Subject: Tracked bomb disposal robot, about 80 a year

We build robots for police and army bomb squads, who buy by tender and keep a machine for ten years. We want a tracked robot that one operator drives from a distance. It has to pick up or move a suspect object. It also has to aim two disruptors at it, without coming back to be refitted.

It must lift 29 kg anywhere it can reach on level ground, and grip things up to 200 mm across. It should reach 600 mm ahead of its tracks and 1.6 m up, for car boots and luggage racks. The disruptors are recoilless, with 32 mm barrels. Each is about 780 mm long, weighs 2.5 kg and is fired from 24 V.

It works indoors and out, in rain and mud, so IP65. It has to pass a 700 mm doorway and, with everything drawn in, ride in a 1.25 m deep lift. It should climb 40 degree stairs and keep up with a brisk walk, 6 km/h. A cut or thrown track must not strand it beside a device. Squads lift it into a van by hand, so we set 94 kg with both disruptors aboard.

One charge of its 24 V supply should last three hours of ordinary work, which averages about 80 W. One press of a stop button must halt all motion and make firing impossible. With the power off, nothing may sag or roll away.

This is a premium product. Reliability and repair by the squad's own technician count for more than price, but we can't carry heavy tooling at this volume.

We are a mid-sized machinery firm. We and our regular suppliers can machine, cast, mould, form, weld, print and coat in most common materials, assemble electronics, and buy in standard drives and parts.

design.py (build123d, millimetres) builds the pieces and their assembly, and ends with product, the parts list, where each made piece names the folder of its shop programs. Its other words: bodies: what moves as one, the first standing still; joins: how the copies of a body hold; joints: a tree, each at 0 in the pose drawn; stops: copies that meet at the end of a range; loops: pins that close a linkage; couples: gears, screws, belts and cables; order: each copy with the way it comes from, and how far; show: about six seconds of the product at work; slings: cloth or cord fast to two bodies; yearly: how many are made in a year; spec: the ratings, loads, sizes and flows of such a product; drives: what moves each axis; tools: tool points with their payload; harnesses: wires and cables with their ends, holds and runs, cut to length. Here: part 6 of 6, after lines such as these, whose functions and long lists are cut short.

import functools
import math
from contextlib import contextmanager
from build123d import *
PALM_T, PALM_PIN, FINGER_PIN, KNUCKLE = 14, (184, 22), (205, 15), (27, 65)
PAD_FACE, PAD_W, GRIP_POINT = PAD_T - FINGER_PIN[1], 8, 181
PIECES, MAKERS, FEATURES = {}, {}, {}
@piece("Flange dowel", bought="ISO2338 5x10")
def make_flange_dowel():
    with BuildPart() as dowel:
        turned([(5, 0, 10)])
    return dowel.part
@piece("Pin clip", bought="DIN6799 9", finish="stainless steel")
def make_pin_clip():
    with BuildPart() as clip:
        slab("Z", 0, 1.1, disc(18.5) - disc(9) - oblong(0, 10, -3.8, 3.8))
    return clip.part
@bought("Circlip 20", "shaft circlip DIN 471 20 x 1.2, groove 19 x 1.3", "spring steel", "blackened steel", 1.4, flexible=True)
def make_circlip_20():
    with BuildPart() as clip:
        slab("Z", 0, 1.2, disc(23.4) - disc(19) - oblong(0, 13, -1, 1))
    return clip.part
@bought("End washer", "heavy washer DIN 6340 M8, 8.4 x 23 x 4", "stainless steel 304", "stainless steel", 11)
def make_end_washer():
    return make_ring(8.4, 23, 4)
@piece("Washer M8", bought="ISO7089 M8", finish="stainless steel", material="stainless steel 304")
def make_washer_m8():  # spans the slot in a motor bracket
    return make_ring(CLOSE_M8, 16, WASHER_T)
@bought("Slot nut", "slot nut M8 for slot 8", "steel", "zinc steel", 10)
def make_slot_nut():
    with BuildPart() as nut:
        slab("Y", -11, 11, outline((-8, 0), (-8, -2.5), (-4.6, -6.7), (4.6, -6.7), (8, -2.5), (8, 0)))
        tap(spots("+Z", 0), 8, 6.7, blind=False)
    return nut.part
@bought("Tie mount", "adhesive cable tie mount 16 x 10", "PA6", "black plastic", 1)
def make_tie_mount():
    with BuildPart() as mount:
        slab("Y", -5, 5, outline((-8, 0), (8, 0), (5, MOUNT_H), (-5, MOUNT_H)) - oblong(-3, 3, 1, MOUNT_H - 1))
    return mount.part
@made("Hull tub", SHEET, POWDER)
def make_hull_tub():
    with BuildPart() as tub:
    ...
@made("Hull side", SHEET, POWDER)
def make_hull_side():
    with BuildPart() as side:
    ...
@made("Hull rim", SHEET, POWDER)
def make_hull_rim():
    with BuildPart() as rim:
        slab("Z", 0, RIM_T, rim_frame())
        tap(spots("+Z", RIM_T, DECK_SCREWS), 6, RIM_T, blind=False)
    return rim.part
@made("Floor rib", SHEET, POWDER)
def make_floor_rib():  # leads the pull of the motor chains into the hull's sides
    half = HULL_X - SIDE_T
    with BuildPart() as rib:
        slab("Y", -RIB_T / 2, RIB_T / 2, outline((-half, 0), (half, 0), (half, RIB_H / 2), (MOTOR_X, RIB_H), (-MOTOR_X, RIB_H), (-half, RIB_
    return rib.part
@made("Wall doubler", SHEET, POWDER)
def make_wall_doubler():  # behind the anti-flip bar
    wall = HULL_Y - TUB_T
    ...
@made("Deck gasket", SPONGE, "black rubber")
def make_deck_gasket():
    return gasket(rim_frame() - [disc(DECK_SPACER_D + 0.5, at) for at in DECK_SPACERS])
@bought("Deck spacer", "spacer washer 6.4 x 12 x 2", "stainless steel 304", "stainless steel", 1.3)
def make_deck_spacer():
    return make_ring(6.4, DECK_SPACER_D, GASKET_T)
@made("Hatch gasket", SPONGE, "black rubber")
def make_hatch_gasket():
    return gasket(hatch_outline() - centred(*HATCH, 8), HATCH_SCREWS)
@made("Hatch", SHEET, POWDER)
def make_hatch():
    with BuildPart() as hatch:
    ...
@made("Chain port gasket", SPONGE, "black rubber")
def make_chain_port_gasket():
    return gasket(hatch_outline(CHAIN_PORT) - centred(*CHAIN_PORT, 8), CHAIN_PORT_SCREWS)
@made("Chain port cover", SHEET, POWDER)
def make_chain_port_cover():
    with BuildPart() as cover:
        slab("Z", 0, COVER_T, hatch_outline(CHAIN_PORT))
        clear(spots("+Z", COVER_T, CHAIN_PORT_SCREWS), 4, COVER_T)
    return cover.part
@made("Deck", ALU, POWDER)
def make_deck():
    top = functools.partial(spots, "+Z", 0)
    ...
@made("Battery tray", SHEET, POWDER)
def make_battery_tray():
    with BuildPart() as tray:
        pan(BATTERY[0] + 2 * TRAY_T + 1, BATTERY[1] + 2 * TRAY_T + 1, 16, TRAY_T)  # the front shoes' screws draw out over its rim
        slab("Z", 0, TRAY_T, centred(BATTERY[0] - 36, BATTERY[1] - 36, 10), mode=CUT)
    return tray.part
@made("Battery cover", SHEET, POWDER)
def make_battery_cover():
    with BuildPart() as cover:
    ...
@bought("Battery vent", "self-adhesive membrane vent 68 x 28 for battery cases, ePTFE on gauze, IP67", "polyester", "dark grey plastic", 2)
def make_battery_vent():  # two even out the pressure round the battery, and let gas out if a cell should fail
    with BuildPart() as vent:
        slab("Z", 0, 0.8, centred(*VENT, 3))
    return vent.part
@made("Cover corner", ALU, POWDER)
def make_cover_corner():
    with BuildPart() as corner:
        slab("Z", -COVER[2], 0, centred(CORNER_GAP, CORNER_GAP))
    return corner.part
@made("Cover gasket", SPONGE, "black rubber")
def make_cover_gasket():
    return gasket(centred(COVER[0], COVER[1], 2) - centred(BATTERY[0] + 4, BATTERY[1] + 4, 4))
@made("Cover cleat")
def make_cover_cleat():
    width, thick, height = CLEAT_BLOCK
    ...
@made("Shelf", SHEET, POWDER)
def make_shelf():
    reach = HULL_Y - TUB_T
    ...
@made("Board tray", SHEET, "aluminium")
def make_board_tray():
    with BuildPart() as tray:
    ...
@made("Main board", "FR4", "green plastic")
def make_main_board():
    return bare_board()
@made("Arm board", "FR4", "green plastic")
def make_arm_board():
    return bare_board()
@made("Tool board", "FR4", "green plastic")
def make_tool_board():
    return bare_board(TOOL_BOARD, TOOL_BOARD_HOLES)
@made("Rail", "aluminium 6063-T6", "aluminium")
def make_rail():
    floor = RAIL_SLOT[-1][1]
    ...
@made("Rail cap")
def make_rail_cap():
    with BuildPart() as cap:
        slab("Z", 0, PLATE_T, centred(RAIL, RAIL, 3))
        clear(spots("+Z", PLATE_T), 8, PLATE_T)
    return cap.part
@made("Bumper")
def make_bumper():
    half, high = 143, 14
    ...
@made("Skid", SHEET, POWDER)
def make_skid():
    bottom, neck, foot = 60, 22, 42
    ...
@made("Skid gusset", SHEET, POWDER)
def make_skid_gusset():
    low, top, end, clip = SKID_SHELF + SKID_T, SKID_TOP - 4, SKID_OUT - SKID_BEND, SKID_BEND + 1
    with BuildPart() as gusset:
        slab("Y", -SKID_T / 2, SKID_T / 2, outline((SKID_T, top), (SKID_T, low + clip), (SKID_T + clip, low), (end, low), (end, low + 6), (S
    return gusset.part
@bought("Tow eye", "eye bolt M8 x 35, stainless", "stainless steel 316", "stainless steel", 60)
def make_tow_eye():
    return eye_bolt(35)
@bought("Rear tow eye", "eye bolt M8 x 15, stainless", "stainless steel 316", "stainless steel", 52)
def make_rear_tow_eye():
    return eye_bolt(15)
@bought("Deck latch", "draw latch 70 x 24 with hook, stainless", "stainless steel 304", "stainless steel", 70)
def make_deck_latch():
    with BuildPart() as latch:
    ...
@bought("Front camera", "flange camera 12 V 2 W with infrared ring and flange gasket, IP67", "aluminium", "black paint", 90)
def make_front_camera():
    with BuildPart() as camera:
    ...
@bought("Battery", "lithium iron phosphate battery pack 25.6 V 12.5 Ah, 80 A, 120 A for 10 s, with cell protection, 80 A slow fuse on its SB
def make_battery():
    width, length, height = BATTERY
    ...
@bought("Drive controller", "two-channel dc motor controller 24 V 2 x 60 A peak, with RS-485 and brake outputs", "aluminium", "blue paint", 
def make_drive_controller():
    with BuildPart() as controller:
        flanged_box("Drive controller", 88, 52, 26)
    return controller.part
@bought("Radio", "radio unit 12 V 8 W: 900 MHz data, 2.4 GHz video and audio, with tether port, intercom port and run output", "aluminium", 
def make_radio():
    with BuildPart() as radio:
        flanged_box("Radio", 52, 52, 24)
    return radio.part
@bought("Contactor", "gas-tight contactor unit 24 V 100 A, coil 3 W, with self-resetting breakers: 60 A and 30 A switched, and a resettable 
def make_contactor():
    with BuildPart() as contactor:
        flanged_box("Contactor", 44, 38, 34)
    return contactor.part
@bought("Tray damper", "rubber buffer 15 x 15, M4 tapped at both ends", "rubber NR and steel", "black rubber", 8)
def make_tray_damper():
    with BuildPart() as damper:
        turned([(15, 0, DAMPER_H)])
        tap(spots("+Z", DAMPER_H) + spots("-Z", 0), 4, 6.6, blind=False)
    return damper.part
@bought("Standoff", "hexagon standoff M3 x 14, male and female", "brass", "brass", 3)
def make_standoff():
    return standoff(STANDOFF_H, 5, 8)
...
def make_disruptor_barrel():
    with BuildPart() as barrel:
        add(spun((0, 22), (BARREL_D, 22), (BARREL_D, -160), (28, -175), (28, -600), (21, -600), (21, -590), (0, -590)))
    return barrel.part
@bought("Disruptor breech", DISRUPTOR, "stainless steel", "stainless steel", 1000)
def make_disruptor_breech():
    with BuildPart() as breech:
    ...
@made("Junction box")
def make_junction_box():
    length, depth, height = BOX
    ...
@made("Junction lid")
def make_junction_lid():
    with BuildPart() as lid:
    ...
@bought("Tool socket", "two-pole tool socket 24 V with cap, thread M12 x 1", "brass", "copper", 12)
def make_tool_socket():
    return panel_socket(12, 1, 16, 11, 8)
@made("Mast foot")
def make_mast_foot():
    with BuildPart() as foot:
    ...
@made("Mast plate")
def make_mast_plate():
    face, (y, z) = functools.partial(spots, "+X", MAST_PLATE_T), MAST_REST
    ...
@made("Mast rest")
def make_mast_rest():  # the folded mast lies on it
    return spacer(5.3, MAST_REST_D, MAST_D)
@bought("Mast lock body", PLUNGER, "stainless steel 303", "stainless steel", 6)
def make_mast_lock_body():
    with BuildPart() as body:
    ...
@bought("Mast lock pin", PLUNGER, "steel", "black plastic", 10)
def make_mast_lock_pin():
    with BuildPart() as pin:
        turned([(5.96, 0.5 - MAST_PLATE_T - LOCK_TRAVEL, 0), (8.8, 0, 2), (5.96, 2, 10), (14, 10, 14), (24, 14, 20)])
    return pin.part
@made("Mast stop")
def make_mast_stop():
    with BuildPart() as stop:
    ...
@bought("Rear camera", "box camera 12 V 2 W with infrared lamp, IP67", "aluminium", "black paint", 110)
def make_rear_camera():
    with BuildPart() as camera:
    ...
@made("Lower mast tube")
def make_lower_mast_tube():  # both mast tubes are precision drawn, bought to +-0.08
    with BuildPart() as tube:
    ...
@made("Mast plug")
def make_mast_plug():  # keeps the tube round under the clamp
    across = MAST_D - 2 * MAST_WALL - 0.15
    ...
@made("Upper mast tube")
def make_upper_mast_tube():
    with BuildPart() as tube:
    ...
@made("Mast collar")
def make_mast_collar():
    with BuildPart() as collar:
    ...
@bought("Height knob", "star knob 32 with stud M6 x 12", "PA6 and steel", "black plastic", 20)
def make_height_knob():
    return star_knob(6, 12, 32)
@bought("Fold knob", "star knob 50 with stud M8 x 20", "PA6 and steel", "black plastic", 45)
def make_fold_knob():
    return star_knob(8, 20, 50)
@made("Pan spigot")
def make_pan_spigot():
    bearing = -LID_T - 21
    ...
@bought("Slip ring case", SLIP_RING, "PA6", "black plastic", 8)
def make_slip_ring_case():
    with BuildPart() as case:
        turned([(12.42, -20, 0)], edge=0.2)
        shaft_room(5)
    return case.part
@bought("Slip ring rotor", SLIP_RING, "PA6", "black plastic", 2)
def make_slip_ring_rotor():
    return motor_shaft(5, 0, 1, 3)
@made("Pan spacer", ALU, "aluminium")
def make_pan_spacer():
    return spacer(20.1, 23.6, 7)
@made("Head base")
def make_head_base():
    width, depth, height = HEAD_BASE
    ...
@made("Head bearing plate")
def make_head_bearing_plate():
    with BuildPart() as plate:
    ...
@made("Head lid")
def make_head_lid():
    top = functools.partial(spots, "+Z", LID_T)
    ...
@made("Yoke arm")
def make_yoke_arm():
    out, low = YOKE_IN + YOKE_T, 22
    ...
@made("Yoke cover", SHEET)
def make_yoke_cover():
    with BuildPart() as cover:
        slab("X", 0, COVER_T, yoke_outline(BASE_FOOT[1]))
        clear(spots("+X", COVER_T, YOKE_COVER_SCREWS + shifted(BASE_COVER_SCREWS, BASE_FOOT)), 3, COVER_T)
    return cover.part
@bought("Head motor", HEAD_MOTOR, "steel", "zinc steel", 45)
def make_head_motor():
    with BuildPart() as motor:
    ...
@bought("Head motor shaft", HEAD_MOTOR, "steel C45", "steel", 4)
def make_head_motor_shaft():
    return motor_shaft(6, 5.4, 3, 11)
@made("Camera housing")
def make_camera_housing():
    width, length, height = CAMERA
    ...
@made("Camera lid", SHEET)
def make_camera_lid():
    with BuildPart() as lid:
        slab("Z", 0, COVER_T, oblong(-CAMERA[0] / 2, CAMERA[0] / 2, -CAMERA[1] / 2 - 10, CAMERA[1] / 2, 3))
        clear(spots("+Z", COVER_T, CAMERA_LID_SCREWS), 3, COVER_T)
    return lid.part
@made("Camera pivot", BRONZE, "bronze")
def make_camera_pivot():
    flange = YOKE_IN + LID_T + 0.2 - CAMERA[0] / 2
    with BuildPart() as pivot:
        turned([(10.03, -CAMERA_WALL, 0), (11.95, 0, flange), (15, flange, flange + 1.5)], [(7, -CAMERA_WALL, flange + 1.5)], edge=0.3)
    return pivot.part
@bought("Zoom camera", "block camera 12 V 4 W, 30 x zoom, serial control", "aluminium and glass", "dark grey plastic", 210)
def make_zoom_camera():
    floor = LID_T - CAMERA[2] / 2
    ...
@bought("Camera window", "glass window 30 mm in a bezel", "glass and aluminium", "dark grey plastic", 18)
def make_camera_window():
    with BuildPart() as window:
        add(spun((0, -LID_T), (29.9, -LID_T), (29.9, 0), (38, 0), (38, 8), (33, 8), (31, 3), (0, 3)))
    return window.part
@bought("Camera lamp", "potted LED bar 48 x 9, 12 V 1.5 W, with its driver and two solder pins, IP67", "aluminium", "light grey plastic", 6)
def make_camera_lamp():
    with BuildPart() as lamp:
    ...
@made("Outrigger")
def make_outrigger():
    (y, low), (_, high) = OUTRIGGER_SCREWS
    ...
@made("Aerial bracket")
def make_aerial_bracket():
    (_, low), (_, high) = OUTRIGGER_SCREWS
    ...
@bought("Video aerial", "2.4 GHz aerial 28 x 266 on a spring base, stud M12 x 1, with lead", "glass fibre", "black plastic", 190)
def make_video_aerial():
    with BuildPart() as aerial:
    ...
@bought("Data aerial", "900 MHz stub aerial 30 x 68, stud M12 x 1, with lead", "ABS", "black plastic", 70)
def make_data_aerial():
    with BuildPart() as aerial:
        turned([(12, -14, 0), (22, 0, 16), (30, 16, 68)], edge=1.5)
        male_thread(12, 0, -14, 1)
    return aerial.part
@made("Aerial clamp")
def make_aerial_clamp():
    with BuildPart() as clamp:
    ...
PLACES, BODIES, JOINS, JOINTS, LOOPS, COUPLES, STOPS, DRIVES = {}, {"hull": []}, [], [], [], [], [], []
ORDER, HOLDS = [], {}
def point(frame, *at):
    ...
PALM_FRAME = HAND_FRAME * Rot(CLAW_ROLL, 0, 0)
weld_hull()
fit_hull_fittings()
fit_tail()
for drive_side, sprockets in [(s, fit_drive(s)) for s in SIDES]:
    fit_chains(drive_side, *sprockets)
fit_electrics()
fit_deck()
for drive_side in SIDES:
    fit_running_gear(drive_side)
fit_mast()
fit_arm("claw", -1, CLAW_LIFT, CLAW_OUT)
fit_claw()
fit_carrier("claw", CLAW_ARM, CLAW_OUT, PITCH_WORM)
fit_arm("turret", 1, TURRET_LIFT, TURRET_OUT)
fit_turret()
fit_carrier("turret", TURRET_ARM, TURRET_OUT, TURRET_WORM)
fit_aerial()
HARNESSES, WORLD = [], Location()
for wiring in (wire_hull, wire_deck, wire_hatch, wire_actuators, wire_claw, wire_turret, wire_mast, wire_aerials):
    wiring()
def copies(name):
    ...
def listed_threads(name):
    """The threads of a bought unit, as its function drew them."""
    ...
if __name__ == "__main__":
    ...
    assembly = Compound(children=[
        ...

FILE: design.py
        *copies("Arm board"),  # Arm board
        *copies("Drive controller"),  # Drive controller
        *copies("Radio"),  # Radio
        *copies("Contactor"),  # Contactor
        *copies("Charge socket"),  # Charge socket
        *copies("Panel nut"),  # Panel nut
        *copies("Breather"),  # Breather
        *copies("Tether socket"),  # Tether socket
        *copies("Intercom"),  # Intercom
        *copies("Tie mount"),  # Tie mount
        *copies("Front camera"),  # Front camera
        *copies("Deck gasket"),  # Deck gasket
        *copies("Deck spacer"),  # Deck spacer
        *copies("Deck"),  # Deck
        *copies("Rail"),  # Rail
        *copies("Slot nut"),  # Slot nut
        *copies("Button screw M8x18"),  # Button screw M8x18
        *copies("Claw arm rest"),  # Claw arm rest
        *copies("Button screw M8x16"),  # Button screw M8x16
        *copies("Rail cap"),  # Rail cap
        *copies("Arm rest"),  # Arm rest
        *copies("Mast foot"),  # Mast foot
        *copies("Button screw M5x40"),  # Button screw M5x40
        *copies("Arm socket"),  # Arm socket
        *copies("Module socket"),  # Module socket
        *copies("Aerial socket"),  # Aerial socket
        *copies("Hatch gasket"),  # Hatch gasket
        *copies("Hatch"),  # Hatch
        *copies("Stop button"),  # Stop button
        *copies("Arming key switch"),  # Arming key switch
        *copies("Power switch"),  # Power switch
        *copies("Battery"),  # Battery
        *copies("Cover gasket"),  # Cover gasket
        *copies("Battery cover"),  # Battery cover
        *copies("Cover corner"),  # Cover corner
        *copies("Battery vent"),  # Battery vent
        *copies("Cover cleat"),  # Cover cleat
        *copies("Button screw M4x25"),  # Button screw M4x25
        *copies("Lock nut M4"),  # Lock nut M4
        *copies("Lock nut M5"),  # Lock nut M5
        *copies("Deck latch"),  # Deck latch
        *copies("Button screw M3x5"),  # Button screw M3x5
        *copies("Skid"),  # Skid
        *copies("Skid gusset"),  # Skid gusset
        *copies("Button screw M5x10"),  # Button screw M5x10
        *copies("Wheel hub"),  # Wheel hub
        *copies("Wheel rim"),  # Wheel rim
        *copies("Tyre"),  # Tyre
        *copies("Hexagon screw M8x16"),  # Hexagon screw M8x16
        *copies("Track ply"),  # Track ply
        *copies("Track"),  # Track
        *copies("Track guide"),  # Track guide
        *copies("Rivet washer"),  # Rivet washer
        *copies("Track rivet"),  # Track rivet
        *copies("Mast plate"),  # Mast plate
        *copies("Mast stop"),  # Mast stop
        *copies("Button screw M5x12"),  # Button screw M5x12
        *copies("Mast rest"),  # Mast rest
        *copies("Rear camera"),  # Rear camera
        *copies("Lower mast tube"),  # Lower mast tube
        *copies("Mast plug"),  # Mast plug
        *copies("Fold knob"),  # Fold knob
        *copies("Mast lock body"),  # Mast lock body
        *copies("Mast lock pin"),  # Mast lock pin
        *copies("Aerial clamp"),  # Aerial clamp
        *copies("Mast collar"),  # Mast collar
        *copies("Button screw M5x8"),  # Button screw M5x8
        *copies("Data aerial"),  # Data aerial
        *copies("Upper mast tube"),  # Upper mast tube
        *copies("Grommet 8x5.2"),  # Grommet 8x5.2
        *copies("Height knob"),  # Height knob
        *copies("Head base"),  # Head base
        *copies("Bearing 6804 outer ring"),  # Bearing 6804 outer ring
        *copies("Bearing 6804 inner ring"),  # Bearing 6804 inner ring
        *copies("Pan spacer"),  # Pan spacer
        *copies("Head bearing plate"),  # Head bearing plate
        *copies("Shaft seal 22x28"),  # Shaft seal 22x28
        *copies("Pan spigot"),  # Pan spigot
        *copies("Roll gear"),  # Roll gear
        *copies("Circlip 20"),  # Circlip 20
        *copies("Slip ring case"),  # Slip ring case
        *copies("Slip ring rotor"),  # Slip ring rotor
        *copies("Head lid"),  # Head lid
        *copies("Yoke arm"),  # Yoke arm
        *copies("Shaft seal 6x12"),  # Shaft seal 6x12
        *copies("Countersunk screw M3x8"),  # Countersunk screw M3x8
        *copies("Head motor"),  # Head motor
        *copies("Head motor shaft"),  # Head motor shaft
        *copies("Roll pinion"),  # Roll pinion
        *copies("Camera housing"),  # Camera housing
        *copies("Zoom camera"),  # Zoom camera
        *copies("Camera window"),  # Camera window
        *copies("Camera lamp"),  # Camera lamp
        *copies("Cap screw M3x6"),  # Cap screw M3x6
        *copies("Camera pivot"),  # Camera pivot
        *copies("Set screw M3x6"),  # Set screw M3x6
        *copies("Camera lid"),  # Camera lid
        *copies("Yoke cover"),  # Yoke cover
        *copies("Sill"),  # Sill
        *copies("Cap screw M8x80"),  # Cap screw M8x80
        *copies("Outer tube"),  # Outer tube
        *copies("Cheek"),  # Cheek
        *copies("Shoulder bush"),  # Shoulder bush
        *copies("Inner tube"),  # Inner tube
        *copies("Lead nut"),  # Lead nut
        *copies("Lead screw"),  # Lead screw
        *copies("Guide piston"),  # Guide piston
        *copies("Nut pin"),  # Nut pin
        *copies("Telescope buffer"),  # Telescope buffer
        *copies("Nose bush"),  # Nose bush
        *copies("Rod wiper 35x42"),  # Rod wiper 35x42
        *copies("Tail block"),  # Tail block
        *copies("Button screw M4x12"),  # Button screw M4x12
        *copies("Bearing 7001 outer ring"),  # Bearing 7001 outer ring
        *copies("Bearing 7001 inner ring"),  # Bearing 7001 inner ring
        *copies("Bearing retainer"),  # Bearing retainer
        *copies("Telescope motor"),  # Telescope motor
        *copies("Telescope motor shaft"),  # Telescope motor shaft
        *copies("Button screw M4x16"),  # Button screw M4x16
        *copies("Motor gear"),  # Motor gear
        *copies("Screw gear"),  # Screw gear
        *copies("Thin nut M10"),  # Thin nut M10
        *copies("Gear cover"),  # Gear cover
        *copies("Button screw M4x30"),  # Button screw M4x30
        *copies("Side shield"),  # Side shield
        *copies("Cable clamp 13"),  # Cable clamp 13
        *copies("Tower"),  # Tower
        *copies("Trunnion"),  # Trunnion
        *copies("Cap screw M8x100"),  # Cap screw M8x100
        *copies("Actuator pin"),  # Actuator pin
        *copies("Foot collar"),  # Foot collar
        *copies("Crank spacer"),  # Crank spacer
        *copies("Crank collar"),  # Crank collar
        *copies("Actuator housing"),  # Actuator housing
        *copies("Actuator tube"),  # Actuator tube
        *copies("Actuator rod"),  # Actuator rod
        *copies("Pitch case"),  # Pitch case
        *copies("Flange shaft"),  # Flange shaft
        *copies("Flange dowel"),  # Flange dowel
        *copies("Pitch plate"),  # Pitch plate
        *copies("Pitch bearing disc"),  # Pitch bearing disc
        *copies("Shaft seal 24x32"),  # Shaft seal 24x32
        *copies("Bearing 6904 outer ring"),  # Bearing 6904 outer ring
        *copies("Bearing 6904 inner ring"),  # Bearing 6904 inner ring
        *copies("Wheel key"),  # Wheel key
        *copies("Pitch worm wheel"),  # Pitch worm wheel
        *copies("Shaft seal 20x32"),  # Shaft seal 20x32
        *copies("Pitch worm"),  # Pitch worm
        *copies("Bearing 7002 outer ring"),  # Bearing 7002 outer ring
        *copies("Bearing 7002 inner ring"),  # Bearing 7002 inner ring
        *copies("Worm cap"),  # Worm cap
        *copies("Countersunk screw M4x12"),  # Countersunk screw M4x12
        *copies("Motor flange"),  # Motor flange
        *copies("Wrist motor"),  # Wrist motor
        *copies("Wrist motor shaft"),  # Wrist motor shaft
        *copies("Wrist block"),  # Wrist block
        *copies("Pitch hood"),  # Pitch hood
        *copies("Pitch stop"),  # Pitch stop
        *copies("Countersunk screw M5x20"),  # Countersunk screw M5x20
        *copies("Button screw M8x60"),  # Button screw M8x60
        *copies("Cable junction"),  # Cable junction
        *copies("Button screw M3x20"),  # Button screw M3x20
        *copies("Shaft plug"),  # Shaft plug
        *copies("Claw housing"),  # Claw housing
        *copies("Ring bridge"),  # Ring bridge
        *copies("Button screw M5x16"),  # Button screw M5x16
        *copies("Roll block"),  # Roll block
        *copies("Bearing 6805 outer ring"),  # Bearing 6805 outer ring
        *copies("Bearing 6805 inner ring"),  # Bearing 6805 inner ring
        *copies("Roll spacer"),  # Roll spacer
        *copies("Claw front plate"),  # Claw front plate
        *copies("Shaft seal 28x35"),  # Shaft seal 28x35
        *copies("Countersunk screw M4x10"),  # Countersunk screw M4x10
        *copies("Palm"),  # Palm
        *copies("Push rod"),  # Push rod
        *copies("Grip nut"),  # Grip nut
        *copies("Rod wiper 16x22"),  # Rod wiper 16x22
        *copies("Palm gear"),  # Palm gear
        *copies("Grip motor"),  # Grip motor
        *copies("Grip spindle"),  # Grip spindle
        *copies("Cap screw M3x10"),  # Cap screw M3x10
        *copies("Dog screw"),  # Dog screw
        *copies("Claw motor plate"),  # Claw motor plate
        *copies("Roll motor"),  # Roll motor
        *copies("Roll motor shaft"),  # Roll motor shaft
        *copies("Claw lid"),  # Claw lid
        *copies("Claw camera"),  # Claw camera
        *copies("Claw socket"),  # Claw socket
        *copies("Cable clamp 8.5"),  # Cable clamp 8.5
        *copies("Crosshead"),  # Crosshead
        *copies("Crosshead pin"),  # Crosshead pin
        *copies("Finger link"),  # Finger link
        *copies("Finger screw"),  # Finger screw
        *copies("Finger plate"),  # Finger plate
        *copies("Finger tip"),  # Finger tip
        *copies("Finger pad"),  # Finger pad
        *copies("Claw cable chain"),  # Claw cable chain
        *copies("Worm case"),  # Worm case
        *copies("Tilt shaft"),  # Tilt shaft
        *copies("Key 6x20"),  # Key 6x20
        *copies("Worm wheel"),  # Worm wheel
        *copies("Bearing disc"),  # Bearing disc
        *copies("Worm"),  # Worm
        *copies("Worm motor"),  # Worm motor
        *copies("Worm motor shaft"),  # Worm motor shaft
        *copies("Wrist plate"),  # Wrist plate
        *copies("Wrist hood"),  # Wrist hood
        *copies("Tilt stop"),  # Tilt stop
        *copies("Button screw M5x20"),  # Button screw M5x20
        *copies("Tilt spacer"),  # Tilt spacer
        *copies("Link key"),  # Link key
        *copies("Turret link"),  # Turret link
        *copies("Tilt dowel"),  # Tilt dowel
        *copies("Cable clamp 11"),  # Cable clamp 11
        *copies("Pan top plate"),  # Pan top plate
        *copies("Pan stop"),  # Pan stop
        *copies("Pan base"),  # Pan base
        *copies("Countersunk screw M5x16"),  # Countersunk screw M5x16
        *copies("Turret beam"),  # Turret beam
        *copies("Grommet 16x6.3"),  # Grommet 16x6.3
        *copies("Cap screw M5x18"),  # Cap screw M5x18
        *copies("Cradle"),  # Cradle
        *copies("Aiming camera"),  # Aiming camera
        *copies("Cap screw M6x65"),  # Cap screw M6x65
        *copies("Junction box"),  # Junction box
        *copies("Grommet 10x4"),  # Grommet 10x4
        *copies("Grommet 10x6.3"),  # Grommet 10x6.3
        *copies("Short standoff"),  # Short standoff
        *copies("Tool board"),  # Tool board
        *copies("Junction lid"),  # Junction lid
        *copies("Tool socket"),  # Tool socket
        *copies("Disruptor barrel"),  # Disruptor barrel
        *copies("Disruptor breech"),  # Disruptor breech
        *copies("Clamp knob"),  # Clamp knob
        *copies("Turret cable chain"),  # Turret cable chain
        *copies("Outrigger"),  # Outrigger
        *copies("Aerial bracket"),  # Aerial bracket
        *copies("Video aerial"),  # Video aerial
    ])

product = {
    "name": "Tracked bomb disposal robot",
    "yearly": 80,
    "pieces": {name: {**PIECES[name], **listed_threads(name)} for name in PLACES},
    "bodies": BODIES,
    "joins": JOINS,
    "joints": JOINTS,
    "stops": STOPS,
    "loops": LOOPS,
    "couples": COUPLES,
    "drives": DRIVES,
    "slings": [[f"{name.title()} cable chain-1", f"{name} arm", f"{name} inner arm"] for name in ("claw", "turret")],
    "tools": [{"on": "Palm-1", "at": point(PALM_FRAME, FINGER_PIN[0] + GRIP_POINT, 0, 0), "payload_kg": 29}],
    "harnesses": HARNESSES,
    "order": ORDER,
    "show": [
        {"move": {"left rear wheel": 180, "right rear wheel": 180, "camera pan": -40, "grip": 22}, "seconds": 1.2},
        {"move": {"claw telescope": 110, "claw shoulder": -8, "camera pan": 0, "camera tilt": -12}, "seconds": 1.2},
        {"move": {"grip": -4}, "seconds": 0.7},
        {"move": {"claw shoulder": 12, "wrist pitch": 70, "claw roll": 180, "turret telescope": 260}, "seconds": 1.4},
        {"move": {"turret shoulder": 55, "turret tilt": -57, "camera tilt": 30}, "seconds": 1.3},
        {"move": {"turret pan": -180, "left rear wheel": 0, "right rear wheel": 0}, "seconds": 1.4},
    ],
    "spec": {"grams": 94000, "size": [610, None, None], "volts": 24, "watts": 80, "run_hours": 3, "ip": 65, "use": "outdoor"},
}
